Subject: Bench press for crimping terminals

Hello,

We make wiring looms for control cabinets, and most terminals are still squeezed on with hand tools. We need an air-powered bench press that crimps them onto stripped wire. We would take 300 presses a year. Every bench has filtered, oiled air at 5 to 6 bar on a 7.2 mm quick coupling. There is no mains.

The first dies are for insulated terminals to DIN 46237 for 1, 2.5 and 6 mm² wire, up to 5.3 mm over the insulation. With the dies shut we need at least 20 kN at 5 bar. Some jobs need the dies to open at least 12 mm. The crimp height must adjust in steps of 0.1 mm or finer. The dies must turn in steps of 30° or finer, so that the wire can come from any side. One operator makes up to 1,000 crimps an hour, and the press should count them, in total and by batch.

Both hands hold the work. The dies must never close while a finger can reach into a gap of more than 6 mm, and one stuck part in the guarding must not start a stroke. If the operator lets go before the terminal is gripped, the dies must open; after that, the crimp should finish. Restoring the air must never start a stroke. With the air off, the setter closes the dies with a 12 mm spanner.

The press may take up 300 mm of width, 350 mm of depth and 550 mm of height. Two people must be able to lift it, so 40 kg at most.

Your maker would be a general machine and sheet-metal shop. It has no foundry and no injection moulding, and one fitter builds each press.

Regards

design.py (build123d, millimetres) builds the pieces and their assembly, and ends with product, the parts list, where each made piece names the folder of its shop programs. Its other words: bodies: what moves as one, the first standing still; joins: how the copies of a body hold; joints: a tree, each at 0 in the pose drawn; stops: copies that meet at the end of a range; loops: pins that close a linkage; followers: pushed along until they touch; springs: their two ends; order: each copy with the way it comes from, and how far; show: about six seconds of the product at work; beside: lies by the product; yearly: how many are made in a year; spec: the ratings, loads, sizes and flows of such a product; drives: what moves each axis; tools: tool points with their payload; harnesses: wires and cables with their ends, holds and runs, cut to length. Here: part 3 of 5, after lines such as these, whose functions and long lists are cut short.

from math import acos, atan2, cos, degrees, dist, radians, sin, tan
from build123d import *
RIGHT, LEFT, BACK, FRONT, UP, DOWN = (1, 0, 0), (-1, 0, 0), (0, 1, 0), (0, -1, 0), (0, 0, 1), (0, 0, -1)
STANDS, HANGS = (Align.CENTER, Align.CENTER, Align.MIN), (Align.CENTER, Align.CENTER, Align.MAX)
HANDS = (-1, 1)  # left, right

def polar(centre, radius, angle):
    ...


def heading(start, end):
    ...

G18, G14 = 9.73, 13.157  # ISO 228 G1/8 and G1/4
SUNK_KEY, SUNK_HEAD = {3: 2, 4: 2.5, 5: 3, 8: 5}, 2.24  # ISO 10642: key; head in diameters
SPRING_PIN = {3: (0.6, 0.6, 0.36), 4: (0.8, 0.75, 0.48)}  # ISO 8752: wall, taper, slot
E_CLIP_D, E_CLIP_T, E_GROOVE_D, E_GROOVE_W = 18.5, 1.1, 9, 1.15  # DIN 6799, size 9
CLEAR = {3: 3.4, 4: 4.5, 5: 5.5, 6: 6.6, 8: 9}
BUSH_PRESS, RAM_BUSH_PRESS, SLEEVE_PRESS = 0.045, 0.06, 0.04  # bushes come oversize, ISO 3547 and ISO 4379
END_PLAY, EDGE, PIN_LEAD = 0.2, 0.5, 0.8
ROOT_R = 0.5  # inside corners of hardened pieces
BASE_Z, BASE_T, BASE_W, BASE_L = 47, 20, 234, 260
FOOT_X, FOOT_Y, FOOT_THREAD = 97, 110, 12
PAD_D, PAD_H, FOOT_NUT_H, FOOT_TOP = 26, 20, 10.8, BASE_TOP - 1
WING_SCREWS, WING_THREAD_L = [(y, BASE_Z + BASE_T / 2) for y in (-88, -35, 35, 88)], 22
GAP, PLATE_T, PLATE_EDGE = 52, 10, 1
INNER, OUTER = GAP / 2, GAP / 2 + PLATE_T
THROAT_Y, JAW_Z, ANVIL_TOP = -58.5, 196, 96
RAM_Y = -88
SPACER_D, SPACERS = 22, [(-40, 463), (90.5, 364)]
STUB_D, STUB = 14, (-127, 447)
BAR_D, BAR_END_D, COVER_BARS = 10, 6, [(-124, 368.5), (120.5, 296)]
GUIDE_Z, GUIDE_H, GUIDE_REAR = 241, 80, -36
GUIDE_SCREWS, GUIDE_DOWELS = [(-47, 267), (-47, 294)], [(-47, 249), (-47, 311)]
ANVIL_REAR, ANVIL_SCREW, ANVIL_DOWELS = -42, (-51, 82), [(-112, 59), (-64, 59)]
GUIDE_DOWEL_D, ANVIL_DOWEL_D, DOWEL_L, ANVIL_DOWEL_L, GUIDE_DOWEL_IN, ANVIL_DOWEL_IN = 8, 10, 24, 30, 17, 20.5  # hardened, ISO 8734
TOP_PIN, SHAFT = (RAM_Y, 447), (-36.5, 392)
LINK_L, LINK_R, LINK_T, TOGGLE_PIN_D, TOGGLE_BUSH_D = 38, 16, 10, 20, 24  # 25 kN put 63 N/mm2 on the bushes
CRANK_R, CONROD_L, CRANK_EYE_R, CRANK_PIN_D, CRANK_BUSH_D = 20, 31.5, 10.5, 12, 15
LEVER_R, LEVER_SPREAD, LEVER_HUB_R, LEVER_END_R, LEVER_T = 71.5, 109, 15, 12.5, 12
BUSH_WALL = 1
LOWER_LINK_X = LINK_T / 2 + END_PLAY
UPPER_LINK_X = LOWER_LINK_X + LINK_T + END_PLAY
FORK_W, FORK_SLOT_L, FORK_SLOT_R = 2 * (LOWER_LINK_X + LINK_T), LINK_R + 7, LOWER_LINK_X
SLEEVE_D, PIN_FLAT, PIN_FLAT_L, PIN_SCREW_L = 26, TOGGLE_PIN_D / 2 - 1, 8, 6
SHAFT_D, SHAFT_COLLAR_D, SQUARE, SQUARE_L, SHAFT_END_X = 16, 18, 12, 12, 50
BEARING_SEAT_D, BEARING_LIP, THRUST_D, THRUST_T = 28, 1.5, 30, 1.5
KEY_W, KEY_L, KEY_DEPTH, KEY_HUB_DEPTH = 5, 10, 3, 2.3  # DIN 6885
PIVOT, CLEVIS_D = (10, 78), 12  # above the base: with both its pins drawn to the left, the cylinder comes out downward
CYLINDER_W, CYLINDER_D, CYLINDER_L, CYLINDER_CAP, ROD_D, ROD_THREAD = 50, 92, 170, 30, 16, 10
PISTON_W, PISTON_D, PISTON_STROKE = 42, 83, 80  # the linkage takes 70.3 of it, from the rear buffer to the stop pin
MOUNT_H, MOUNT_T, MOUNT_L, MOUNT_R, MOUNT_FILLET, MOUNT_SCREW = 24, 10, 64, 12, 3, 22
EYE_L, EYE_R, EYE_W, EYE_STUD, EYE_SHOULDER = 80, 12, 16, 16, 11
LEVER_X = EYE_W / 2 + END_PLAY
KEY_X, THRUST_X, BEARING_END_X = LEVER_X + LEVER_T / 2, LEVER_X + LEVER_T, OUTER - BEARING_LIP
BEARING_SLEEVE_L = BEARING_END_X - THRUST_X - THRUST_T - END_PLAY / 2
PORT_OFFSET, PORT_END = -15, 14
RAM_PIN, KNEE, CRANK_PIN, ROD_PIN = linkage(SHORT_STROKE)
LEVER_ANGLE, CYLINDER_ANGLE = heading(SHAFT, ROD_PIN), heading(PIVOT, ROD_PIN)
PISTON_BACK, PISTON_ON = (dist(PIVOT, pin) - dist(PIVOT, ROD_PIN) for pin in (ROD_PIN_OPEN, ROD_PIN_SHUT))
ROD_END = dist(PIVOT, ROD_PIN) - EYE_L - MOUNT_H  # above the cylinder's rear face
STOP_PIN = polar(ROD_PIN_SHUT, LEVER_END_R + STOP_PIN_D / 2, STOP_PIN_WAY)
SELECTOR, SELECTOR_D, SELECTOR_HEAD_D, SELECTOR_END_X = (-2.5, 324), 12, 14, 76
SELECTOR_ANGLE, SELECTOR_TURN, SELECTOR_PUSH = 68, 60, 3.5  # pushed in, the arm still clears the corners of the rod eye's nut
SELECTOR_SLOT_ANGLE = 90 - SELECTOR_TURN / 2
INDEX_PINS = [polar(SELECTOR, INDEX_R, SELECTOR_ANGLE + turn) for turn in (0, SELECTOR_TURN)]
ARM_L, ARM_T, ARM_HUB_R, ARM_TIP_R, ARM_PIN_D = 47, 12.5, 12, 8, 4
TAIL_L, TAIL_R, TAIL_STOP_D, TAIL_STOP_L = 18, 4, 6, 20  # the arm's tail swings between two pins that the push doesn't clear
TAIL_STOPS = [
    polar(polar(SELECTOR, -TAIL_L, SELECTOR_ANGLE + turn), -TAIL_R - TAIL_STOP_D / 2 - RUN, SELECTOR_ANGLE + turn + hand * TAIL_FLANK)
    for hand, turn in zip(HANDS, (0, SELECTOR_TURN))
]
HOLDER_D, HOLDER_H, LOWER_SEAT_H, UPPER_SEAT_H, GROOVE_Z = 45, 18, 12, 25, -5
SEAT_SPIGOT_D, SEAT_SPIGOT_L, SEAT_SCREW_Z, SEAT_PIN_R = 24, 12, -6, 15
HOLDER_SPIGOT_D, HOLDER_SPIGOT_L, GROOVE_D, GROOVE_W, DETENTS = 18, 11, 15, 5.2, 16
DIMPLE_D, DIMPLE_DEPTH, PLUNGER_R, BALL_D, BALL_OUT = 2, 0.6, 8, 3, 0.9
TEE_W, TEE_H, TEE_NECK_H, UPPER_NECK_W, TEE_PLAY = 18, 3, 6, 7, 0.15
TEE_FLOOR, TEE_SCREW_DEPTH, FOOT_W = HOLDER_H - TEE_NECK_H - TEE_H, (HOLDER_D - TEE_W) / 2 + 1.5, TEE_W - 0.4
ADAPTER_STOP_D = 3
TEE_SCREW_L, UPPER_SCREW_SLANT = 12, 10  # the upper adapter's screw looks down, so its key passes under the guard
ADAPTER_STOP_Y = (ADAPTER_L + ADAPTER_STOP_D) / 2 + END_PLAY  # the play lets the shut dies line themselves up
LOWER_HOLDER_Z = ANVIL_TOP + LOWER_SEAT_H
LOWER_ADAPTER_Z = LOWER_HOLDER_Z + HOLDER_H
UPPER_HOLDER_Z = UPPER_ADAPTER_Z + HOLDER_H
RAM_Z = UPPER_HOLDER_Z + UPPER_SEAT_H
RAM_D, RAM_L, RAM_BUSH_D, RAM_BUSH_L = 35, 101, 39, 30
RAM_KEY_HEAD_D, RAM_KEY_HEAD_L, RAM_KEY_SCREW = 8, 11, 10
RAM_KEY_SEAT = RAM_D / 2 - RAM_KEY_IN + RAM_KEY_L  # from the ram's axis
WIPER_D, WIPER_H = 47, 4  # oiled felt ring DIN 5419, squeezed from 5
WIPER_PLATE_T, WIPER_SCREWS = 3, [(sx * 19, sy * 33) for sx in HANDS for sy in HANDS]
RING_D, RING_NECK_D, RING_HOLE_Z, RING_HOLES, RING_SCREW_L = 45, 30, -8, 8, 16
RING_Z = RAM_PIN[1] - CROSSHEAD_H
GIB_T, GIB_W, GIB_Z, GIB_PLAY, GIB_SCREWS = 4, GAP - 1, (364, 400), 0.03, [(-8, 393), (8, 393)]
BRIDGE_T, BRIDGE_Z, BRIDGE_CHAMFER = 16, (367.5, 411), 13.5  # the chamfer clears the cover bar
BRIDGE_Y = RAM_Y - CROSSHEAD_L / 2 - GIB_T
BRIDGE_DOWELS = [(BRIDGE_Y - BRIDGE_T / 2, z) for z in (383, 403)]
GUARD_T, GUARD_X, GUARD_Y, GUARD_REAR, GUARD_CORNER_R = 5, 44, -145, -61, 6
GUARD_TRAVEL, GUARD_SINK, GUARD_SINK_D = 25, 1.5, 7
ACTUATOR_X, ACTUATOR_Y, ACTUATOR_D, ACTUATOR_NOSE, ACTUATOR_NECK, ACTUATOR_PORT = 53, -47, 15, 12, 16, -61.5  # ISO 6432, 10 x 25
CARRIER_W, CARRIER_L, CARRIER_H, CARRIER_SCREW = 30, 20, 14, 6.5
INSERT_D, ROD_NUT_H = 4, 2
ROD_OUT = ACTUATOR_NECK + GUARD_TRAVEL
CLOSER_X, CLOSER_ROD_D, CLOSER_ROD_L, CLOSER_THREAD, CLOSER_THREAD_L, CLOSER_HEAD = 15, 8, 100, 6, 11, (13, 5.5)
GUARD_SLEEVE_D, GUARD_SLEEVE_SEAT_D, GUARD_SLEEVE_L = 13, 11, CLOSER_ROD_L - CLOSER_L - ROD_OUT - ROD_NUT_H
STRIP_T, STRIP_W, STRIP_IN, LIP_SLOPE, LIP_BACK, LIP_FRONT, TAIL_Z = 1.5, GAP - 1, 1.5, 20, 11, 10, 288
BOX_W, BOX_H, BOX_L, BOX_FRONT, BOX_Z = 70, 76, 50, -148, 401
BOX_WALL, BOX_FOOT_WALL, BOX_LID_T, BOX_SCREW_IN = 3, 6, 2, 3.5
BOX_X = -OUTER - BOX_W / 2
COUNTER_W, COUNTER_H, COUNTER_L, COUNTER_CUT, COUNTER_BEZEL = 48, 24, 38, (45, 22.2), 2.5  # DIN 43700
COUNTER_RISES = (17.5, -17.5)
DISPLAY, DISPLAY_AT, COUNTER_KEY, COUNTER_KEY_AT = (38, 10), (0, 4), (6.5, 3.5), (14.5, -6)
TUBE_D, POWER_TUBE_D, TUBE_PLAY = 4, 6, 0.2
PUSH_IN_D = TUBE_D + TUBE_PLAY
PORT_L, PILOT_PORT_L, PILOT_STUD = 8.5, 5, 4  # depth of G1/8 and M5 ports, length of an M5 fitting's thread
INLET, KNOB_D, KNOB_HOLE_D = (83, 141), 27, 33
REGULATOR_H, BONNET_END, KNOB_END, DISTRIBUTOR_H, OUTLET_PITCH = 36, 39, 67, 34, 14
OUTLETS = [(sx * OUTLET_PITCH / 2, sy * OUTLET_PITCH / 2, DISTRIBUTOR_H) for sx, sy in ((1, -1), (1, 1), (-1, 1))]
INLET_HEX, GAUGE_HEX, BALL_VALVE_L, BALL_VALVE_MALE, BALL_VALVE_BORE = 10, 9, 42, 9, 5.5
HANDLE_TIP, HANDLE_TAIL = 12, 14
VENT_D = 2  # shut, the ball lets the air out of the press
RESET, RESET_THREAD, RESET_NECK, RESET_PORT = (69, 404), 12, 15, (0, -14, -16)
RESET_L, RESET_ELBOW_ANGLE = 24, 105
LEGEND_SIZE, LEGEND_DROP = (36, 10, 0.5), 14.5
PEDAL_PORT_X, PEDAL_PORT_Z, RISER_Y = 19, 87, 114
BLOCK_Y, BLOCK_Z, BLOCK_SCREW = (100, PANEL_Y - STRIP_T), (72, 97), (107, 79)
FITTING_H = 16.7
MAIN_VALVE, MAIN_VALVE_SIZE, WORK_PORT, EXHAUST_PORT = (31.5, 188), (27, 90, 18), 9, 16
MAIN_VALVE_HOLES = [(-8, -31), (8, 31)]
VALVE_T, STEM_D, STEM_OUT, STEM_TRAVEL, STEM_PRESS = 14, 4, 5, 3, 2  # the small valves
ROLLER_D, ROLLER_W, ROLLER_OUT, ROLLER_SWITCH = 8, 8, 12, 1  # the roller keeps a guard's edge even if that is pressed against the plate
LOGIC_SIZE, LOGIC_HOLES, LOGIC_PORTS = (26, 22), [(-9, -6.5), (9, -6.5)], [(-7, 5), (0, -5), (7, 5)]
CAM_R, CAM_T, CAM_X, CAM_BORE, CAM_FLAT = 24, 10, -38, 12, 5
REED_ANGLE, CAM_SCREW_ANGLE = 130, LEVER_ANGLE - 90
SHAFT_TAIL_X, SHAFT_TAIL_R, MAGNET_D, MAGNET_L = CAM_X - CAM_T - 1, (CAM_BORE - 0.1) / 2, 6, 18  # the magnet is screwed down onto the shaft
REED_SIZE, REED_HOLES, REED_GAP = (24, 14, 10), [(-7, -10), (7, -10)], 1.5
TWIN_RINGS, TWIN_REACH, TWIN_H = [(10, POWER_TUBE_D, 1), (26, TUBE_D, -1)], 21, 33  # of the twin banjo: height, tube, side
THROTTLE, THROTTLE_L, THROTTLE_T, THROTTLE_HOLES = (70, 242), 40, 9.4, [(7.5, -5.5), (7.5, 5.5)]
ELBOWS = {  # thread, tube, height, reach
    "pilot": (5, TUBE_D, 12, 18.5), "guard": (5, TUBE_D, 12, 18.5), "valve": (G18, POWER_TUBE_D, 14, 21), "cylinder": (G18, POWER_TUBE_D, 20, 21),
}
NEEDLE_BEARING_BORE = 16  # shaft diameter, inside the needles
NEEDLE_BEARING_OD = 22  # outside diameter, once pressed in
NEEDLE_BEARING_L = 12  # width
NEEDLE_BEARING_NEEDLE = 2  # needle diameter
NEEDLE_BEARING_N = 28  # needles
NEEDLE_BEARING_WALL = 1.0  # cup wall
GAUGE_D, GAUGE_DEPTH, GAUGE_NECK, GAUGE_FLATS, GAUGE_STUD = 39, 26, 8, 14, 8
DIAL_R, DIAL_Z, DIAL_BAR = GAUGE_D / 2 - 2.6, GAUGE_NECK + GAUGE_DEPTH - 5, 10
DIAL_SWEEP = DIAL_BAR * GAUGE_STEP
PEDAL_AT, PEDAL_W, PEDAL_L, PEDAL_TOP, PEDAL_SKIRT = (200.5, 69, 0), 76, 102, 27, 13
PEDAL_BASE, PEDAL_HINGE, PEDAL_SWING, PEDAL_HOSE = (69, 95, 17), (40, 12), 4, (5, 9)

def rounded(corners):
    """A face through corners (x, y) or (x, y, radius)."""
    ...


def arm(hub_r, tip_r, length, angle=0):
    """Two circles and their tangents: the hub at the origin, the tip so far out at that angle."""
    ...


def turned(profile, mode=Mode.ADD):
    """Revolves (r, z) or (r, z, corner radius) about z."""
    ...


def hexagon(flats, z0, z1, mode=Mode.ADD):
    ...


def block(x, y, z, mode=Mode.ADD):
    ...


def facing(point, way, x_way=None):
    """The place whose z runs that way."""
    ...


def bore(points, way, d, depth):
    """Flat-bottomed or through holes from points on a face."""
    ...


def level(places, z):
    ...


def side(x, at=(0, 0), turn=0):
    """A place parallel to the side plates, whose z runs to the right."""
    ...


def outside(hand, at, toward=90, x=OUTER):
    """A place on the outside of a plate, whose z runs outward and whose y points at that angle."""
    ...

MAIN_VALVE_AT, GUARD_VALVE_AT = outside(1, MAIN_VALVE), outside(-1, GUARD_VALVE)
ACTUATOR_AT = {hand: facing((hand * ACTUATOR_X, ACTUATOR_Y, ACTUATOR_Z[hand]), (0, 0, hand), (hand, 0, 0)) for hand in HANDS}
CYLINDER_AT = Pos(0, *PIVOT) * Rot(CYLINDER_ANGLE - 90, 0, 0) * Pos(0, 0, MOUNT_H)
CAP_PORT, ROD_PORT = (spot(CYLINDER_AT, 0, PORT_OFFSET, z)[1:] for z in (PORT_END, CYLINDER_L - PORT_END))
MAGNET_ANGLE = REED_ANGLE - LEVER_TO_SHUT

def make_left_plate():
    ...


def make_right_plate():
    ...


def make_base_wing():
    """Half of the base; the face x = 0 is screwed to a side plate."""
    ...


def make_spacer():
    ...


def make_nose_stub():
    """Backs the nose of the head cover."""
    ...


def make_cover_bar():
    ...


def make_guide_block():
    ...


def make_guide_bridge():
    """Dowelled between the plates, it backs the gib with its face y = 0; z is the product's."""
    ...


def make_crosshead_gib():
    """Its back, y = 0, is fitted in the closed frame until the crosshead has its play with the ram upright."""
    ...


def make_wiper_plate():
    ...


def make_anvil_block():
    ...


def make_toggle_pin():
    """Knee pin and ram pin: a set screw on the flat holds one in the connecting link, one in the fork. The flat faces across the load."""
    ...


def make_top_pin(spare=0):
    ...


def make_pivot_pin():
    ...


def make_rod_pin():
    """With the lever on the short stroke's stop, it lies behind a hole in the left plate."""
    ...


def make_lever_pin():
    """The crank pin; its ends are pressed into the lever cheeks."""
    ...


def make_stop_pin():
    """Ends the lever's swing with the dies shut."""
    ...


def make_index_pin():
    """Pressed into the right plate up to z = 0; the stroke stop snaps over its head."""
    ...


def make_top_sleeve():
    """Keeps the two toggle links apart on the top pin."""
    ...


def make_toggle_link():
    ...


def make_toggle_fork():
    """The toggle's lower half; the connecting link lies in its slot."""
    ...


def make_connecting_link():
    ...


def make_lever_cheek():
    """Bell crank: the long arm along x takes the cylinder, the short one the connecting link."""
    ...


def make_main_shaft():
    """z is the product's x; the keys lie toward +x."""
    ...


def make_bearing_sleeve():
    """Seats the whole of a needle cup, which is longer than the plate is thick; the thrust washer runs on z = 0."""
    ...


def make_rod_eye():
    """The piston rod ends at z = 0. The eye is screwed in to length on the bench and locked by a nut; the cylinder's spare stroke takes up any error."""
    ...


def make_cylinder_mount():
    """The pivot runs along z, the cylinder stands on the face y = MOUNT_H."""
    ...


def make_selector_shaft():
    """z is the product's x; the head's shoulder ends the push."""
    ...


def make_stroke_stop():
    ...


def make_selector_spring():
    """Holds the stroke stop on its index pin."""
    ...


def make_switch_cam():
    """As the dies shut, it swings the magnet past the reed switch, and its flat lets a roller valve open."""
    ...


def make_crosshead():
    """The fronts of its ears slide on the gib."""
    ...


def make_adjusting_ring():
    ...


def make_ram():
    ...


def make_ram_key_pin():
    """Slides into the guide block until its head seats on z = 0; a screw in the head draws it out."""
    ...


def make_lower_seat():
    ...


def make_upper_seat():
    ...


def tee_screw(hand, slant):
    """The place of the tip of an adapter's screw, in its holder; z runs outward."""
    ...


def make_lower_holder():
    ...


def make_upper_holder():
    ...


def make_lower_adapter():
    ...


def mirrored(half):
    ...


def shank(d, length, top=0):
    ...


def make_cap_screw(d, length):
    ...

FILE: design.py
def make_sunk_screw(d, length):
    head = SUNK_HEAD * d / 2
    with BuildPart() as screw:
        shank(d, length)
        turned([(0, 0), (head, 0), (0, -head)])
        hexagon(SUNK_KEY[d], -0.44 * d, 0, Mode.SUBTRACT)
    return screw.part


def make_set_screw(d, length):
    with BuildPart() as screw:
        shank(d, length)
        hexagon(d / 2, -0.47 * d, 0, Mode.SUBTRACT)
    return screw.part


def make_nut(d, flats, height):
    r, edge = flats / 2, 0.06 * flats
    with BuildPart() as nut:
        hexagon(flats, 0, height)
        turned([(d / 2, 0), (r, 0), (1.16 * r, edge), (1.16 * r, height - edge), (r, height), (d / 2, height)], Mode.INTERSECT)
    return nut.part


def make_insert():
    """Heat-set brass insert M3, as long as a guard is thick."""
    with BuildPart() as insert:
        Cylinder(INSERT_D / 2, GUARD_T, align=HANGS)
        Hole(3 / 2)
    return insert.part


def make_dowel(d, length):
    with BuildPart() as dowel:
        Cylinder(d / 2, length, align=STANDS)
        chamfer(dowel.edges().filter_by(GeomType.CIRCLE), min(0.1 * d, 0.8))
    return dowel.part


def make_spring_pin(d, length):
    """ISO 8752, as it sits in its hole; it hangs under z = 0."""
    wall, taper, slot = SPRING_PIN[d]
    with BuildPart() as rolled:
        with Locations((0, 0, -length / 2)):
            Cylinder(d / 2, length)
            chamfer(rolled.edges().filter_by(GeomType.CIRCLE), taper, wall / 2)
            Cylinder(d / 2 - wall, length, mode=Mode.SUBTRACT)
        with Locations((0, -d / 2, -length / 2)):
            Box(slot, d, length, mode=Mode.SUBTRACT)
    return rolled.part


def make_e_clip():
    """DIN 6799; it opens toward +x."""
    with BuildPart() as clip:
        Cylinder(E_CLIP_D / 2, E_CLIP_T, align=STANDS)
        Hole(E_GROOVE_D / 2)
        block((0, E_CLIP_D), [hand * 0.425 * E_GROOVE_D for hand in HANDS], (0, E_CLIP_T), Mode.SUBTRACT)
    return clip.part


def make_tube(bore_d, d, length):
    with BuildPart() as tube:
        Cylinder(d / 2, length, align=STANDS)
        bore([(0, 0, 0)], UP, bore_d, length)
    return tube.part


def make_bush(d, length, seat_d=None):
    return make_tube(d, (seat_d or d + 2 * BUSH_WALL) + BUSH_PRESS, length)


def make_needle_bearing_cup():
    with BuildPart() as cup:
        Cylinder(NEEDLE_BEARING_OD / 2, NEEDLE_BEARING_L)
        fillet(cup.edges().filter_by(GeomType.CIRCLE), 0.8 * NEEDLE_BEARING_WALL)  # drawn and rolled over
        Cylinder(NEEDLE_BEARING_OD / 2 - NEEDLE_BEARING_WALL, NEEDLE_BEARING_L - 2 * NEEDLE_BEARING_WALL, mode=Mode.SUBTRACT)
        Cylinder(NEEDLE_BEARING_BORE / 2 + 0.2 * NEEDLE_BEARING_NEEDLE, NEEDLE_BEARING_L, mode=Mode.SUBTRACT)  # the lips keep the needles in
    return Pos(0, 0, NEEDLE_BEARING_L / 2) * cup.part


def make_needle_bearing_needles():
    middle, room = (NEEDLE_BEARING_BORE + NEEDLE_BEARING_NEEDLE) / 2, NEEDLE_BEARING_L - 2 * NEEDLE_BEARING_WALL
    with BuildPart() as needles:
        Cylinder(middle + 0.2 * NEEDLE_BEARING_NEEDLE, room - NEEDLE_BEARING_NEEDLE)  # the stiff grease that holds them until the shaft is in
        Cylinder(middle - 0.2 * NEEDLE_BEARING_NEEDLE, room, mode=Mode.SUBTRACT)
        with PolarLocations(middle, NEEDLE_BEARING_N):
            Cylinder(NEEDLE_BEARING_NEEDLE / 2 - 0.01, room - 0.2)
    return Pos(0, 0, NEEDLE_BEARING_L / 2) * needles.part


def make_key():
    with BuildPart() as key:
        with BuildSketch():
            SlotOverall(KEY_L, KEY_W)
        extrude(amount=KEY_W)
        chamfer(key.edges().group_by(Axis.Z)[0], ROOT_R)
    return key.part


def make_magnet():
    with BuildPart() as magnet:
        shank(MAGNET_D, MAGNET_L)
        block((-MAGNET_D, MAGNET_D), (-0.4, 0.4), (-1, 0), Mode.SUBTRACT)
    return magnet.part


def make_plunger_body():
    with BuildPart() as body:
        turned([(0, -12), (2.5, -12), (2.5, -0.4), (2.1, 0), (1.46, 0), (1.46, -0.18), (1.55, -0.18), (1.55, -7.4), (0, -7.4)])
        block((-3, 3), (-0.4, 0.4), (-12, -11.1), Mode.SUBTRACT)
    return body.part


def make_plunger_ball():
    with BuildPart() as ball:
        with Locations((0, 0, BALL_OUT - BALL_D / 2)):
            Sphere(BALL_D / 2)
    return ball.part


def make_foot_pad():
    r = PAD_D / 2
    with BuildPart() as pad:
        turned([(0, 0), (r - 3, 0, 1), (r, 6.5), (r, PAD_H, 0.8), (8, PAD_H), (8, 8), (0, 8)])
    return pad.part


def make_foot_stud():
    r = FOOT_THREAD / 2
    with BuildPart() as stud:
        turned([(0, 8), (8, 8), (8, 13), (r, 14), (r, FOOT_TOP - 1), (r - 1, FOOT_TOP), (0, FOOT_TOP)])
    return stud.part


# Air parts

def make_cylinder_body():
    """Flat cylinder with an oval piston of the area of a 63 bore; its rear face lies on z = 0."""
    half = CYLINDER_W / 2
    with BuildPart() as body:
        Box(CYLINDER_W, CYLINDER_D, CYLINDER_L, align=STANDS)
        fillet(body.edges().filter_by(Axis.Z), 6)
        with BuildSketch(Plane.XY.offset(CYLINDER_CAP)):
            SlotOverall(PISTON_D, PISTON_W, rotation=90)
        extrude(amount=CYLINDER_L - 2 * CYLINDER_CAP, mode=Mode.SUBTRACT)
        bore([(0, 0, CYLINDER_L)], DOWN, ROD_D + 0.1, CYLINDER_CAP)
        bore([(0, hand * MOUNT_SCREW, 0) for hand in HANDS], UP, 8, 18)
        for z, way in ((PORT_END, UP), (CYLINDER_L - PORT_END, DOWN)):
            bore([(half, PORT_OFFSET, z)], LEFT, G18, PORT_L)
            bore([(half, PORT_OFFSET, z)], LEFT, 6, 14)
            bore([(half - 11.5, PORT_OFFSET, z)], way, 4.5, CYLINDER_CAP)
    return body.part


def make_piston_rod():
    low, thick = CYLINDER_CAP - PISTON_BACK, CYLINDER_L - 2 * CYLINDER_CAP - PISTON_STROKE
    with BuildPart() as rod:
        with BuildSketch(Plane.XY.offset(low)):
            SlotOverall(PISTON_D - 0.2, PISTON_W - 0.2, rotation=90)
        extrude(amount=thick)
        turned([(0, low), (ROD_D / 2, low), (ROD_D / 2, ROD_END), (0, ROD_END)])
        bore([(0, 0, ROD_END)], DOWN, ROD_THREAD, EYE_STUD + 4)
    return rod.part


def make_guard_cylinder():
    """ISO 6432, 10 x 25; the shoulder lies on z = 0, the port faces +y."""
    r, tube, nose, end = ACTUATOR_D / 2, 5.65, ACTUATOR_NOSE / 2, ACTUATOR_PORT - 5.5
    with BuildPart() as body:
        turned([(0, end), (r, end), (r, end + 11), (tube, end + 12), (tube, -12), (r, -11), (r, 0), (nose, 0), (nose, 12), (2.05, 12), (2.05, -11), (5, -11), (5, end + 11), (0, end + 11)])
        extrude(Plane.YZ * rounded([(-6, end), (-6, end - 12, 6), (6, end - 12, 6), (6, end)]), 4, both=True)
        bore([(-4, 0, end - 6)], RIGHT, 4, 8)
        bore([(0, r, ACTUATOR_PORT)], FRONT, 5, PILOT_PORT_L)
        bore([(0, 3, ACTUATOR_PORT)], UP, 1.5, 6)
        bore([(0, r, -13)], FRONT, 1, 4)  # vents the spring's side
    return body.part


def make_guard_rod():
    piston = ACTUATOR_PORT + 5.5 + GUARD_TRAVEL
    with BuildPart() as rod:
        turned([(0, piston), (4.95, piston), (4.95, -11), (2, -11), (2, ROD_OUT + 12), (0, ROD_OUT + 12)])
    return rod.part


def make_fitting():
    """Straight push-in fitting, M5 to 4 mm tube."""
    with BuildPart() as fitting:
        turned([(0, -PILOT_STUD), (2.5, -PILOT_STUD), (2.5, 0), (4.9, 0), (4.9, 14.5), (3, 14.5), (3, 15.6), (4, 15.6), (4, FITTING_H), (0, FITTING_H)])
        hexagon(10, 0, 4)
        bore([(0, 0, -PILOT_STUD)], UP, 2.5, FITTING_H)
        bore([(0, 0, FITTING_H)], DOWN, PUSH_IN_D, 15)
    return fitting.part


def make_elbow(kind):
    """Swivelling push-in elbow; the tube goes in from +x. The cylinders' are banjos with an exhaust throttle, tightened from outside by the head of their hollow bolt."""
    thread, tube, height, reach = ELBOWS[kind]
    r, stud = tube / 2 + 3.3, PILOT_STUD if thread == 5 else 6
    with BuildPart() as elbow:
        turned([(0, -stud), (thread / 2, -stud), (thread / 2, 4), (r, 4), (r, height + r, 3), (0, height + r)])
        if kind in ("cylinder", "guard"):
            Cylinder(r + 0.7, 4, align=STANDS)
            hexagon(round(thread + 3), height + r, height + r + 5)
            Cylinder(2, height + r + 8, align=STANDS)  # the throttle's needle
        else:
            hexagon(round(thread + 3), 0, 4)
        with Locations(facing((0, 0, height), RIGHT)):
            Cylinder(r - 0.4, reach - 2.2, align=STANDS)
            Cylinder(tube / 2 + 1.5, reach, align=STANDS)
        bore([(0, 0, -stud)], UP, 0.65 * tube, stud + height + 1)
        bore([(0, 0, height)], RIGHT, 0.6 * tube, reach)
        bore([(reach, 0, height)], LEFT, tube + TUBE_PLAY, reach - 4)
    return elbow.part


def make_exhaust_valve():
    """Quick exhaust in a banjo: the chamber blows off through the throttle and silencer on its head, and not down its hose."""
    thread, tube, height, reach = ELBOWS["cylinder"]
    half = [(thread / 2, -6), (thread / 2, 0), (7, 0), (7, height - 8), (8, height - 8), (8, height + 8), (6, height + 8), (6, height + 21), (2, height + 21), (2, height + 25)]
    with BuildPart() as valve:
        turned([(0, -6), *half, (0, height + 25)])
        hexagon(14, height + 8, height + 13)
        with Locations(facing((0, 0, height), RIGHT)):
            Cylinder(tube / 2 + 2.9, reach - 2.2, align=STANDS)
            Cylinder(tube / 2 + 1.5, reach, align=STANDS)
        bore([(0, 0, -6)], UP, 5, height + 7)
        bore([(0, 0, height)], RIGHT, 0.6 * tube, reach)
        bore([(reach, 0, height)], LEFT, tube + TUBE_PLAY, reach - 4)
    return valve.part


def make_silencer():
    with BuildPart() as silencer:
        turned([(0, -6), (G18 / 2, -6), (G18 / 2, 0), (5.5, 0), (5.5, 6, 1.5), (0, 6)])
        hexagon(13, 0, 4)
        bore([(0, 0, -6)], UP, 6, 10)
    return silencer.part


def make_twin_banjo():
    """Two push-in rings on one hollow bolt G1/8; the tubes go in from +x and -x."""
    with BuildPart() as banjo:
        turned([(0, -6), (G18 / 2, -6), (G18 / 2, 0), (7.5, 0), (7.5, TWIN_H), (0, TWIN_H)])
        hexagon(14, TWIN_H, TWIN_H + 5)
        for height, tube, hand in TWIN_RINGS:
            with Locations(facing((0, 0, height), (hand, 0, 0))):
                Cylinder(tube / 2 + 2.9, TWIN_REACH - 2.2, align=STANDS)
                Cylinder(tube / 2 + 1.5, TWIN_REACH, align=STANDS)
            bore([(0, 0, height)], (hand, 0, 0), 0.6 * tube, TWIN_REACH)
            bore([(hand * TWIN_REACH, 0, height)], (-hand, 0, 0), tube + TUBE_PLAY, 14.5)
        bore([(0, 0, -6)], UP, 5, TWIN_H + 4)
    return banjo.part


def make_guard_throttle():
    """In-line one-way throttle that lies on z = 0; the tubes run along y, the needle's knob points to +x."""
    r, end = THROTTLE_T / 2, THROTTLE_L / 2
    with BuildPart() as throttle:
        block((0, 12), (-8.5, 8.5), (0, THROTTLE_T))
        with Locations(facing((0, 0, r), BACK)):
            Cylinder(r - 0.1, THROTTLE_L - 4.4)
            Cylinder(3.5, THROTTLE_L)
        with Locations(facing((0, 0, r), RIGHT)):
            Cylinder(3, 24, align=STANDS)
        for hand in HANDS:
            bore([(0, hand * end, r)], (0, -hand, 0), PUSH_IN_D, 13)
        bore(level(THROTTLE_HOLES, 0), UP, CLEAR[3], THROTTLE_T)
    return throttle.part


def make_main_valve():
    """Supply and exhausts toward -x, work ports toward +x, the pilot port toward -y, the spring at the other end."""
    width, length, thick = MAIN_VALVE_SIZE
    with BuildPart() as valve:
        Box(*MAIN_VALVE_SIZE, align=STANDS)
        chamfer(valve.edges().filter_by(Axis.Y), 1)
        bore([(-width / 2, y, thick / 2) for y in (-EXHAUST_PORT, 0, EXHAUST_PORT)], RIGHT, G18, PORT_L)
        bore([(width / 2, y, thick / 2) for y in (-WORK_PORT, WORK_PORT)], LEFT, G18, PORT_L)
        bore([(0, -length / 2, thick / 2)], BACK, 5, 6)
        bore(level(MAIN_VALVE_HOLES, 0), UP, CLEAR[3], thick)
    return valve.part


def push_in_ports(ports):
    """4 mm push-in ports in a small valve's broad face."""
    with Locations(*level(ports, VALVE_T)):
        Cylinder(4, 1, align=STANDS)
    bore(level(ports, VALVE_T + 1), DOWN, PUSH_IN_D, 12)


def make_stem_valve(size, holes, hole_d, ports, shift=0):
    """Its stem comes out of the face y = 0; with a shift, its holes are slots."""
    with BuildPart() as valve:
        block((-size[0] / 2, size[0] / 2), (-size[1], 0), (0, VALVE_T))
        fillet(valve.edges().filter_by(Axis.Z), 2)
        with BuildSketch():
            with Locations(*holes):
                SlotCenterToCenter(shift, hole_d, rotation=90) if shift else Circle(hole_d / 2)
        extrude(amount=VALVE_T, mode=Mode.SUBTRACT)
        bore([(0, 0, VALVE_T / 2)], FRONT, STEM_D + 0.1, 8)
        bore([(0, -8, VALVE_T / 2)], FRONT, STEM_D + 1.6, 2 + STEM_TRAVEL)
        push_in_ports(ports)
    return valve.part


def make_valve_stem():
    r = STEM_D / 2
    with BuildPart() as stem:
        turned([(0, -10), (r + 0.75, -10), (r + 0.75, -8), (r, -8), (r, STEM_OUT, r - 0.05), (0, STEM_OUT)])
    return stem.part


def make_roller_stem():
    """A stem with a fork; the roller's axle lies along x."""
    stem, axle, fork = make_valve_stem(), ROLLER_OUT - ROLLER_D / 2, ROLLER_W / 2 + 1
    with BuildPart() as roller:
        add(stem)
        block((-fork, fork), (-2.5, 2.5), (STEM_TRAVEL + END_PLAY, axle + 2))
        with Locations(facing((0, 0, axle), RIGHT)):
            Cylinder(ROLLER_D / 2, ROLLER_W)
    return roller.part

def make_logic_block():
    """The guard valve, the shuttle valve and the junctions share one housing."""
    with BuildPart() as valve:
        Box(*LOGIC_SIZE, VALVE_T, align=STANDS)
        fillet(valve.edges().filter_by(Axis.Z), 2)
        bore(level(LOGIC_HOLES, 0), UP, CLEAR[3], VALVE_T)
        push_in_ports(LOGIC_PORTS)
    return valve.part


def make_reset_valve():
    """Its neck passes the plate from z = 0; the supply comes from -y, the outlet is in its back."""
    with BuildPart() as valve:
        extrude(rounded([(-10, -14), (10, -14), (10, 10, 10), (-10, 10, 10)]), RESET_L, dir=DOWN)
        Cylinder(RESET_THREAD / 2, RESET_NECK, align=STANDS)
        bore([(0, 0, RESET_NECK)], DOWN, 6.1, RESET_NECK)
        bore([(0, 0, 0)], DOWN, 8.1, 2 + STEM_TRAVEL)
        bore([RESET_PORT], BACK, PUSH_IN_D, 12)
        bore([(0, 0, -RESET_L)], UP, 5, PILOT_PORT_L)
        bore([(0, 10, -16)], FRONT, 2.5, 6)  # exhaust
    return valve.part


def make_reset_button():
    with BuildPart() as button:
        turned([(0, -2), (4, -2), (4, 0), (3, 0), (3, RESET_NECK + STEM_TRAVEL, 1), (0, RESET_NECK + STEM_TRAVEL)])
    return button.part


def make_legend_plate():
    with BuildPart() as legend:
        Box(*LEGEND_SIZE, align=STANDS)
    return legend.part


def make_regulator():
    """The knob's axis is z; inlet at -x, gauge port at +x, outlet at +y."""
    half = REGULATOR_H / 2
    with BuildPart() as body:
        block((-20, 20), (-half, half), (-15, 19))
        chamfer(body.edges().filter_by(Axis.Z), 4)
        with Locations(facing((0, 0, 0), RIGHT)):
            Cylinder(10, GAP)
        Cylinder(15, BONNET_END, align=STANDS)
        bore([(-INNER, 0, 0)], RIGHT, G14, 12.5)
        bore([(INNER, 0, 0)], LEFT, G18, 9)
        bore([(0, half, 0)], FRONT, G14, 11)
        bore([(-INNER, 0, 0)], RIGHT, 5, GAP)
        bore([(0, 0, 0)], BACK, 4.5, half)
        bore([(0, 0, BONNET_END)], DOWN, 8.1, 12)
        bore([(0, 0, BONNET_END - 12)], DOWN, 12.1, 3.1)
    return body.part


def make_regulator_knob():
    r, low = KNOB_D / 2, BONNET_END - 12.05
    with BuildPart() as knob:
        turned([(0, low - 3), (6, low - 3), (6, low), (4, low), (4, BONNET_END + 0.1), (r, BONNET_END + 0.1), (r, KNOB_END, 2), (0, KNOB_END)])
    return knob.part


def make_distributor():
    """G1/4 to three push-in outlets, the first for 6 mm tube."""
    with BuildPart() as body:
        shank(G14, 8)
        hexagon(17, 0, 8)
        with BuildSketch(Plane.XY.offset(8)):
            RectangleRounded(OUTLET_PITCH + 13, OUTLET_PITCH + 13, 6.5)
        extrude(amount=DISTRIBUTOR_H - 8)
        bore([(0, 0, -8)], UP, 7, 20)
        bore([(0, 0, 11)], UP, 22, 5)
        bore(OUTLETS[:1], DOWN, POWER_TUBE_D + TUBE_PLAY, 20)
        bore(OUTLETS[1:], DOWN, PUSH_IN_D, 20)
    return body.part


def make_extension(thread, flats, height, stud):
    """A long nipple, male to female, that clamps the regulator to a plate."""
    with BuildPart() as nipple:
        shank(thread, stud)
        hexagon(flats, 0, height)
        bore([(0, 0, height)], DOWN, thread, height - 0.8)
        bore([(0, 0, -stud)], UP, 0.55 * thread, stud + height)
    return nipple.part


def make_shutoff_valve():
    """Mini ball valve G1/4 along z, the stem toward +y."""
    half, shoulder = BALL_VALVE_L / 2, BALL_VALVE_MALE - BALL_VALVE_L / 2
    with BuildPart() as body:
        shank(G14, half, shoulder)
        hexagon(20, shoulder, half)
        with Locations(facing((0, 0, 0), BACK)):
            Cylinder(5, 16.7, align=STANDS)
        Hole(BALL_VALVE_BORE / 2)
        bore([(0, 0, half)], DOWN, G14, BALL_VALVE_MALE)
        Sphere(5.75, mode=Mode.SUBTRACT)
        bore([(0, 0, 0)], BACK, 5.1, 17)
        bore([(0, 0, 0)], LEFT, VENT_D, BALL_VALVE_L)
    return body.part


def make_shutoff_handle():
    """A finger pushes its tail in through the cover's window, which swings the tip out."""
    with BuildPart() as handle:
        Sphere(5.6)
        Cylinder(2.5, 18, align=STANDS)
        bore([(-6, 0, 0)], RIGHT, BALL_VALVE_BORE, 12)
        bore([(0, 0, 0)], BACK, VENT_D, 6)
        with BuildSketch(Plane.XY.offset(17)):
            add([arm(5, 2.5, HANDLE_TIP), arm(5, 2.5, HANDLE_TAIL, 180)])
        extrude(amount=9)
        fillet(handle.faces().sort_by(Axis.Z)[-1].edges(), 1)
    return handle.part


def make_air_plug():
    """Quick-connect plug, nominal size 7.2, on G1/4."""
    with BuildPart() as plug:
        shank(G14, 8.5)
        hexagon(17, 0, 7)
        turned([(0, 7), (6, 7), (6, 15), (4.7, 16), (4.7, 19), (6, 20), (6, 22), (5, 23), (5, 27.2), (4.4, 28), (0, 28)])
        Hole(3.6)
    return plug.part


def make_gauge_stem():
    with BuildPart() as stem:
        Box(GAUGE_FLATS, GAUGE_FLATS, GAUGE_NECK, align=STANDS)
        shank(G18, GAUGE_STUD)
        Cylinder(2, GAUGE_STUD + 2, align=HANGS)  # centres the sealing washer
        bore([(0, 0, 0)], DOWN, 2, GAUGE_STUD + 2)
    return stem.part


def make_gauge_case():
    r, room, top, ring = GAUGE_D / 2, DIAL_R + 0.1, GAUGE_NECK + GAUGE_DEPTH, DIAL_Z - 1
    with BuildPart() as case:
        turned([(0, GAUGE_NECK), (r - 1, GAUGE_NECK, 2), (r - 1, ring), (r, ring), (r, top, 0.9), (room, top), (room, DIAL_Z), (0, DIAL_Z)])
    return case.part


def make_gauge_dial():
    with BuildPart() as dial:
        with BuildSketch(Plane.XY.offset(DIAL_Z)):
            Circle(DIAL_R)
            for ticks, length, width in ((5 * DIAL_BAR, 1.2, 0.2), (DIAL_BAR, 2.4, 0.5)):
                with PolarLocations(DIAL_R - 1.3 - length / 2, ticks + 1, 90 - DIAL_SWEEP / 2, DIAL_SWEEP, endpoint=True):
                    Rectangle(length, width, mode=Mode.SUBTRACT)
        extrude(amount=0.5)
    return dial.part


def make_gauge_pointer():
    """It stands at zero."""
    with BuildPart() as pointer:
        with BuildSketch(Plane.XY.offset(DIAL_Z + 0.7)):
            Circle(2)
            add(Rot(0, 0, DIAL_SWEEP / 2) * rounded(mirrored([(1, -5), (0.15, DIAL_R - 3)])))
        extrude(amount=0.5)
    return pointer.part


def make_pedal_base():
    length = PEDAL_BASE[1]
    with BuildPart() as base:
        Box(*PEDAL_BASE, align=STANDS)
        fillet(base.edges().filter_by(Axis.Z), 2)
        with Locations(facing((0, *PEDAL_HINGE), RIGHT)):
            Cylinder(2, PEDAL_W)
            Cylinder(4, PEDAL_W - 4.2)
        bore([(hand * PEDAL_HOSE[0], length / 2, PEDAL_HOSE[1]) for hand in HANDS], FRONT, PUSH_IN_D, 15)
    return base.part


def make_pedal_tread():
    x, y, ear = PEDAL_W / 2, PEDAL_L / 2, PEDAL_HINGE[0] - 7
    with BuildPart() as tread:
        extrude(Plane.YZ * rounded([(-y, PEDAL_SKIRT), (ear, PEDAL_SKIRT + 3), (ear, 7, 2), (y, 7, 2), (y, PEDAL_TOP), (-y, PEDAL_TOP)]), x, both=True)
        fillet(tread.edges().group_by(Axis.Z)[-1], 1.2)
        block((2 - x, x - 2), (2 - y, y - 2), (0, PEDAL_TOP - 2.5), Mode.SUBTRACT)
        block((2 - x, x - 2), (0, y), (0, PEDAL_BASE[2] + 1), Mode.SUBTRACT)
        with Locations((0, -13, PEDAL_TOP)):
            Box(61, 64, 0.5, align=STANDS)
            with GridLocations(0, 4, 1, 16):
                Box(59, 2, 1.2, align=STANDS)  # ribs
    return tread.part


# Counters

def counter_flange(at, size, mode=Mode.ADD):
    """Keeps the display or the key behind the bezel."""
    with Locations(at):
        Box(size[0] + 2, size[1] + 2, COUNTER_BEZEL - 1.5, align=STANDS, mode=mode)


def make_counter_case():
    """The bezel's back lies on z = 0."""
    with BuildPart() as case:
        Box(COUNTER_W, COUNTER_H, COUNTER_BEZEL, align=STANDS)
        chamfer(case.edges().group_by(Axis.Z)[-1], 0.6)
        Box(COUNTER_CUT[0] - 0.2, COUNTER_CUT[1] - 0.2, COUNTER_L, align=HANGS)
        with BuildSketch(Plane.XY.offset(COUNTER_BEZEL)):
            with Locations(DISPLAY_AT):
                Rectangle(*DISPLAY)
            with Locations(COUNTER_KEY_AT):
                SlotOverall(*COUNTER_KEY)
        extrude(amount=-1.5, mode=Mode.SUBTRACT)
        counter_flange(DISPLAY_AT, DISPLAY, Mode.SUBTRACT)
        counter_flange(COUNTER_KEY_AT, COUNTER_KEY, Mode.SUBTRACT)
    return case.part


def make_counter_display():
    with BuildPart() as display:
        with Locations((*DISPLAY_AT, COUNTER_BEZEL - 1.5)):
            Box(*DISPLAY, 1, align=STANDS)
        counter_flange(DISPLAY_AT, DISPLAY)
    return display.part


def make_counter_key():
    with BuildPart() as key:
        with BuildSketch(Plane.XY.offset(COUNTER_BEZEL - 1.5)):
            with Locations(COUNTER_KEY_AT):
                SlotOverall(*COUNTER_KEY)
        extrude(amount=2.3)
        counter_flange(COUNTER_KEY_AT, COUNTER_KEY)
    return key.part


def make_counter_clip():
    with BuildPart() as clip:
        Box(COUNTER_W + 2, COUNTER_H + 3, 6, align=HANGS)
        Box(COUNTER_CUT[0] - 0.2, COUNTER_CUT[1] - 0.2, 6, align=HANGS, mode=Mode.SUBTRACT)
    return clip.part


def make_grommet():
    """For an 8 mm hole in the 2 mm lid."""
    with BuildPart() as grommet:
        turned([(2.5, -1.5), (5.5, -1.5, 1), (5.5, 0), (4, 0), (4, BOX_LID_T), (5.5, BOX_LID_T), (5.5, BOX_LID_T + 1.5, 1), (2.5, BOX_LID_T + 1.5)])
    return grommet.part


def make_reed_switch():
    length, width, thick = REED_SIZE
    with BuildPart() as reed:
        block((-length / 2, length / 2), (-width, 0), (0, thick))
        bore(level(REED_HOLES, 0), UP, CLEAR[3], thick)
    return reed.part


# Places of the copies

def on_ram_axis(z, hanging=False):
    return Pos(0, RAM_Y, z) * Rot(0, 180 * hanging, 0)


def on_box(y, x=0, rise=0):
    return facing((BOX_X + x, y, BOX_Z + rise), FRONT, RIGHT)


def stem_at(valve, pressed=0):
    return valve * facing((0, -pressed, VALVE_T / 2), BACK, UP)


def radial(x, centre, r, angle):
    """A place so far from an axis across the plates, whose z runs away from it."""
    return facing((x, *polar(centre, r, angle)), (0, *polar((0, 0), 1, angle)), RIGHT)


def main_port(x, y, way, tube_way=UP):
    return MAIN_VALVE_AT * facing((x, y, MAIN_VALVE_SIZE[2] / 2), way, tube_way)


FEET = [(hand * FOOT_X, y) for hand in HANDS for y in (-FOOT_Y, FOOT_Y)]
BEARING_AT = [outside(hand, SHAFT, x=BEARING_END_X - NEEDLE_BEARING_L) for hand in HANDS]
LINK_AT = [side(x, TOP_PIN, heading(TOP_PIN, KNEE)) for x in (-UPPER_LINK_X - LINK_T, UPPER_LINK_X)]
TOGGLE_BUSH_AT = [
    *(link * Pos(x, 0) for link in LINK_AT for x in (0, LINK_L)),
    *(outside(hand, place, x=x) for place, x in ((KNEE, LOWER_LINK_X), (RAM_PIN, UPPER_LINK_X)) for hand in HANDS),
]
PIN_FLATS = [(KNEE, heading(CRANK_PIN, KNEE)), (RAM_PIN, heading(KNEE, RAM_PIN) - 90)]
PIN_SCREW_AT = [radial(0, place, PIN_FLAT + PIN_SCREW_L, angle) for place, angle in PIN_FLATS]
RAM_KEY_AT = facing((0, RAM_Y + RAM_KEY_SEAT, GUIDE_Z + GUIDE_H / 2), BACK)
SEAT_AT = [on_ram_axis(ANVIL_TOP), on_ram_axis(RAM_Z, True)]
HOLDER_AT = [on_ram_axis(LOWER_HOLDER_Z), on_ram_axis(UPPER_HOLDER_Z, True)]
PLUNGER_AT = [holder * facing((0, PLUNGER_R, GROOVE_Z), FRONT) for holder in HOLDER_AT]
TEE_SCREW_AT = [holder * tee_screw(hand, slant) * Pos(0, 0, TEE_SCREW_L) for holder, hand, slant in zip(HOLDER_AT, (1, -1), (0, UPPER_SCREW_SLANT))]
CARRIER_AT = {hand: ACTUATOR_AT[hand] * Pos(0, 0, ROD_OUT + ROD_NUT_H) for hand in HANDS}
CLOSER_AT = [at * facing((CLOSER_X, 0, -GUARD_SLEEVE_L), DOWN) for at in ACTUATOR_AT.values()]
INSERT_AT = [at * facing((GUARD_X - ACTUATOR_X, hand * CARRIER_SCREW, CARRIER_H / 2), RIGHT) for at in CARRIER_AT.values() for hand in HANDS]
COUNTER_AT = [on_box(BOX_FRONT - BOX_LID_T, 0, rise) for rise in COUNTER_RISES]
RESET_AT, GAUGE_AT = outside(-1, RESET, x=INNER), outside(-1, INLET, x=OUTER + GAUGE_HEX)
TWIN_AT = main_port(MAIN_VALVE_SIZE[0] / 2, -WORK_PORT, RIGHT, FRONT)
DISTRIBUTOR_AT = Pos(0, INLET[0], INLET[1] + REGULATOR_H / 2)
FITTING_AT = [Pos(hand * PEDAL_PORT_X, RISER_Y, BLOCK_Z[1]) for hand in HANDS]
EXHAUST_AT = facing((CYLINDER_W / 2, *CAP_PORT), RIGHT, BACK)
E_CLIP_AT = [side(OUTER + END_PLAY, PIVOT, -90), side(THRUST_X + END_PLAY, ROD_PIN, -135)]
ELBOW_AT = {
    "cylinder": [facing((CYLINDER_W / 2, *ROD_PORT), RIGHT, UP)],
    "guard": [ACTUATOR_AT[hand] * facing((0, ACTUATOR_D / 2, ACTUATOR_PORT), BACK, (0, 0, -hand)) for hand in HANDS],
    "valve": [main_port(-MAIN_VALVE_SIZE[0] / 2, 0, LEFT, (0, 2, 1)), main_port(MAIN_VALVE_SIZE[0] / 2, WORK_PORT, RIGHT, BACK)],
    "pilot": [
        main_port(0, -MAIN_VALVE_SIZE[1] / 2, FRONT, (-1, 0, 1)),
        side(RESET_L - INNER, RESET, RESET_ELBOW_ANGLE),
        *(facing((hand * PEDAL_PORT_X, BLOCK_Y[1], PEDAL_PORT_Z), BACK, (-1, 0, -1)) for hand in HANDS),
    ],
}


def copies(piece, places):
    return [place * piece for place in places]


if __name__ == "__main__":
    assembly = Compound(children=[
        side(-OUTER) * make_left_plate(),  # Left plate-1
        side(INNER) * make_right_plate(),  # Right plate-1
        *copies(make_base_wing(), [Pos(hand * OUTER, 0, BASE_Z) * Rot(0, 0, 90 - 90 * hand) for hand in HANDS]),  # Base wing
        *copies(make_sunk_screw(8, 30), [outside(-hand, p, x=-INNER) for hand in HANDS for p in WING_SCREWS]),  # Wing screw
        *copies(make_foot_pad(), [Pos(*p) for p in FEET]),  # Foot pad
        *copies(make_foot_stud(), [Pos(*p) for p in FEET]),  # Foot stud
        *copies(make_nut(FOOT_THREAD, 18, FOOT_NUT_H), [Pos(*p, BASE_Z - FOOT_NUT_H) for p in FEET]),  # Foot nut
        *copies(make_spacer(), [side(-INNER, p) for p in SPACERS]),  # Spacer
        side(-INNER, STUB) * make_nose_stub(),  # Nose stub-1
        outside(-1, STUB) * make_cap_screw(8, 20),  # Stub screw-1
        *copies(make_cap_screw(8, 20), [outside(hand, p) for hand in HANDS for p in SPACERS]),  # Spacer screw
        *copies(make_cover_bar(), [side(0, COVER_BARS[0], 90 - LIP_SLOPE), side(0, COVER_BARS[1])]),  # Cover bar
        on_ram_axis(GUIDE_Z) * make_guide_block(),  # Guide block-1
        on_ram_axis(BASE_Z) * make_anvil_block(),  # Anvil block-1
        *copies(make_dowel(GUIDE_DOWEL_D, DOWEL_L), [outside(hand, p, x=INNER - GUIDE_DOWEL_IN) for hand in HANDS for p in GUIDE_DOWELS]),  # Guide dowel
        *copies(make_dowel(ANVIL_DOWEL_D, ANVIL_DOWEL_L), [outside(hand, p, x=INNER - ANVIL_DOWEL_IN) for hand in HANDS for p in ANVIL_DOWELS]),  # Anvil dowel
        *copies(make_sunk_screw(8, 25), [outside(hand, p) for hand in HANDS for p in (ANVIL_SCREW, *GUIDE_SCREWS)]),  # Block screw
        side(0, STOP_PIN) * make_stop_pin(),  # Stop pin-1
        Pos(0, BRIDGE_Y) * make_guide_bridge(),  # Guide bridge-1
        *copies(make_dowel(GUIDE_DOWEL_D, DOWEL_L), [outside(hand, p, x=INNER - GUIDE_DOWEL_IN) for hand in HANDS for p in BRIDGE_DOWELS]),  # Bridge dowel
        Pos(0, BRIDGE_Y) * make_crosshead_gib(),  # Crosshead gib-1
        *copies(make_cap_screw(4, 20), [facing((x, BRIDGE_Y - BRIDGE_T, z), FRONT) for x, z in GIB_SCREWS]),  # Gib screw

        CYLINDER_AT * make_cylinder_body(),  # Cylinder body-1
        CYLINDER_AT * make_piston_rod(),  # Piston rod-1
        CYLINDER_AT * Pos(0, 0, ROD_END) * make_rod_eye(),  # Rod eye-1
        CYLINDER_AT * Pos(0, 0, ROD_END) * make_nut(ROD_THREAD, 16, 5),  # Eye nut-1
        side(0, PIVOT, CYLINDER_ANGLE - 90) * make_cylinder_mount(),  # Cylinder mount-1
        *copies(make_cap_screw(8, 25), [CYLINDER_AT * facing((0, hand * MOUNT_SCREW, -MOUNT_T), DOWN) for hand in HANDS]),  # Mount screw
        *copies(make_bush(CLEVIS_D, 15), [*(outside(hand, PIVOT, x=10) for hand in HANDS), side(-7.5, ROD_PIN)]),  # Cylinder bush
        side(-OUTER, PIVOT) * make_pivot_pin(),  # Pivot pin-1
        side(-THRUST_X, ROD_PIN) * make_rod_pin(),  # Rod pin-1
        *copies(make_e_clip(), E_CLIP_AT),  # E-clip
        side(0, SHAFT, LEVER_ANGLE) * make_main_shaft(),  # Main shaft-1
        *copies(make_key(), [radial(hand * KEY_X, SHAFT, SHAFT_D / 2 - KEY_DEPTH, LEVER_ANGLE) for hand in HANDS]),  # Shaft key
        *copies(make_lever_cheek(), [side(x, SHAFT, LEVER_ANGLE) for x in (-LEVER_X - LEVER_T, LEVER_X)]),  # Lever cheek
        side(0, CRANK_PIN) * make_lever_pin(),  # Lever pin-1
        *copies(make_tube(SHAFT_D + 0.1, THRUST_D, THRUST_T), [outside(hand, SHAFT, x=THRUST_X) for hand in HANDS]),  # Thrust washer
        *copies(make_bearing_sleeve(), [outside(hand, SHAFT, x=BEARING_END_X - BEARING_SLEEVE_L) for hand in HANDS]),  # Bearing sleeve
        *copies(make_needle_bearing_cup(), BEARING_AT),  # Needle cup
        *copies(make_needle_bearing_needles(), BEARING_AT),  # Needle cage
        side(-LINK_T / 2, CRANK_PIN, heading(CRANK_PIN, KNEE)) * make_connecting_link(),  # Connecting link-1
        side(-LINK_T / 2, CRANK_PIN) * make_bush(CRANK_PIN_D, LINK_T, CRANK_BUSH_D),  # Crank bush-1
        *copies(make_toggle_link(), LINK_AT),  # Toggle link
        side(-FORK_W / 2, KNEE, heading(KNEE, RAM_PIN)) * make_toggle_fork(),  # Toggle fork-1
        *copies(make_bush(TOGGLE_PIN_D, LINK_T, TOGGLE_BUSH_D), TOGGLE_BUSH_AT),  # Toggle bush
        *copies(make_toggle_pin(), [side(0, *flat) for flat in PIN_FLATS]),  # Toggle pin
        side(0, TOP_PIN) * make_top_pin(),  # Top pin-1
        side(0, TOP_PIN) * make_top_sleeve(),  # Top sleeve-1
        *copies(make_set_screw(5, PIN_SCREW_L), PIN_SCREW_AT),  # Pin screw
        side(CAM_X, SHAFT) * make_switch_cam(),  # Switch cam-1
        radial(CAM_X - CAM_T / 2, SHAFT, CAM_FLAT + 16, CAM_SCREW_ANGLE) * make_set_screw(5, 16),  # Cam screw-1
        radial(CAM_X - CAM_T / 2, SHAFT, SHAFT_TAIL_R + MAGNET_L, MAGNET_ANGLE) * make_magnet(),  # Magnet-1
        side(0, SELECTOR, SELECTOR_SLOT_ANGLE) * make_selector_shaft(),  # Selector shaft-1
        side(INNER - ARM_T, SELECTOR, SELECTOR_ANGLE) * make_stroke_stop(),  # Stroke stop-1
        radial(INNER - ARM_T / 2, SELECTOR, ARM_HUB_R, SELECTOR_ANGLE + 90) * make_spring_pin(ARM_PIN_D, 2 * ARM_HUB_R),  # Selector pin-1
        side(-INNER, SELECTOR) * make_selector_spring(),  # Selector spring-1
        *copies(make_index_pin(), [side(INNER, p) for p in INDEX_PINS]),  # Index pin
        *copies(make_dowel(TAIL_STOP_D, TAIL_STOP_L), [side(OUTER - TAIL_STOP_L, p) for p in TAIL_STOPS]),  # Selector stop

        on_ram_axis(RING_Z) * make_crosshead(),  # Crosshead-1
        on_ram_axis(RING_Z) * make_adjusting_ring(),  # Adjusting ring-1
        *copies(make_set_screw(5, RING_SCREW_L), [outside(hand, (RAM_Y, RING_Z + RING_HOLE_Z), x=GROOVE_D / 2 + RING_SCREW_L) for hand in HANDS]),  # Ring screw
        on_ram_axis(RAM_Z) * make_ram(),  # Ram-1
        *copies(make_tube(RAM_D, RAM_BUSH_D + RAM_BUSH_PRESS, RAM_BUSH_L), [on_ram_axis(z) for z in (GUIDE_Z + WIPER_H + 0.5, GUIDE_Z + GUIDE_H - RAM_BUSH_L - 0.5)]),  # Ram bush
        RAM_KEY_AT * make_ram_key_pin(),  # Ram key pin-1
        RAM_KEY_AT * Pos(0, 0, RAM_KEY_HEAD_L + 10) * make_set_screw(RAM_KEY_SCREW, 10),  # Key pin screw-1
        on_ram_axis(GUIDE_Z) * make_tube(RAM_D - 0.4, WIPER_D, WIPER_H),  # Ram wiper-1
        on_ram_axis(GUIDE_Z - WIPER_PLATE_T) * make_wiper_plate(),  # Wiper plate-1
        *copies(make_cap_screw(4, 10), [on_ram_axis(GUIDE_Z - WIPER_PLATE_T, True) * Pos(*p) for p in WIPER_SCREWS]),  # Wiper screw
        SEAT_AT[0] * make_lower_seat(),  # Lower seat-1
        SEAT_AT[1] * make_upper_seat(),  # Upper seat-1
        *copies(make_cap_screw(6, 16), [seat * Pos(0, 0, SEAT_SCREW_Z) for seat in SEAT_AT]),  # Seat screw
        *copies(make_dowel(3, 8), [seat * Pos(SEAT_PIN_R, 0, -6) for seat in SEAT_AT]),  # Seat pin
        *copies(make_set_screw(5, 12), [holder * facing((0, -GROOVE_D / 2 - 12, GROOVE_Z), FRONT) for holder in HOLDER_AT]),  # Holder screw
        *copies(make_plunger_body(), PLUNGER_AT),  # Detent body
        *copies(make_plunger_ball(), PLUNGER_AT),  # Detent ball
        HOLDER_AT[0] * make_lower_holder(),  # Lower holder-1
        HOLDER_AT[1] * make_upper_holder(),  # Upper holder-1
        *copies(make_spring_pin(ADAPTER_STOP_D, 12), [holder * Pos(0, ADAPTER_STOP_Y, TEE_FLOOR + TEE_H + 1) for holder in HOLDER_AT]),  # Adapter stop pin
        *copies(make_set_screw(5, TEE_SCREW_L), TEE_SCREW_AT),  # Adapter screw
        on_ram_axis(LOWER_ADAPTER_Z) * make_lower_adapter(),  # Lower adapter-1
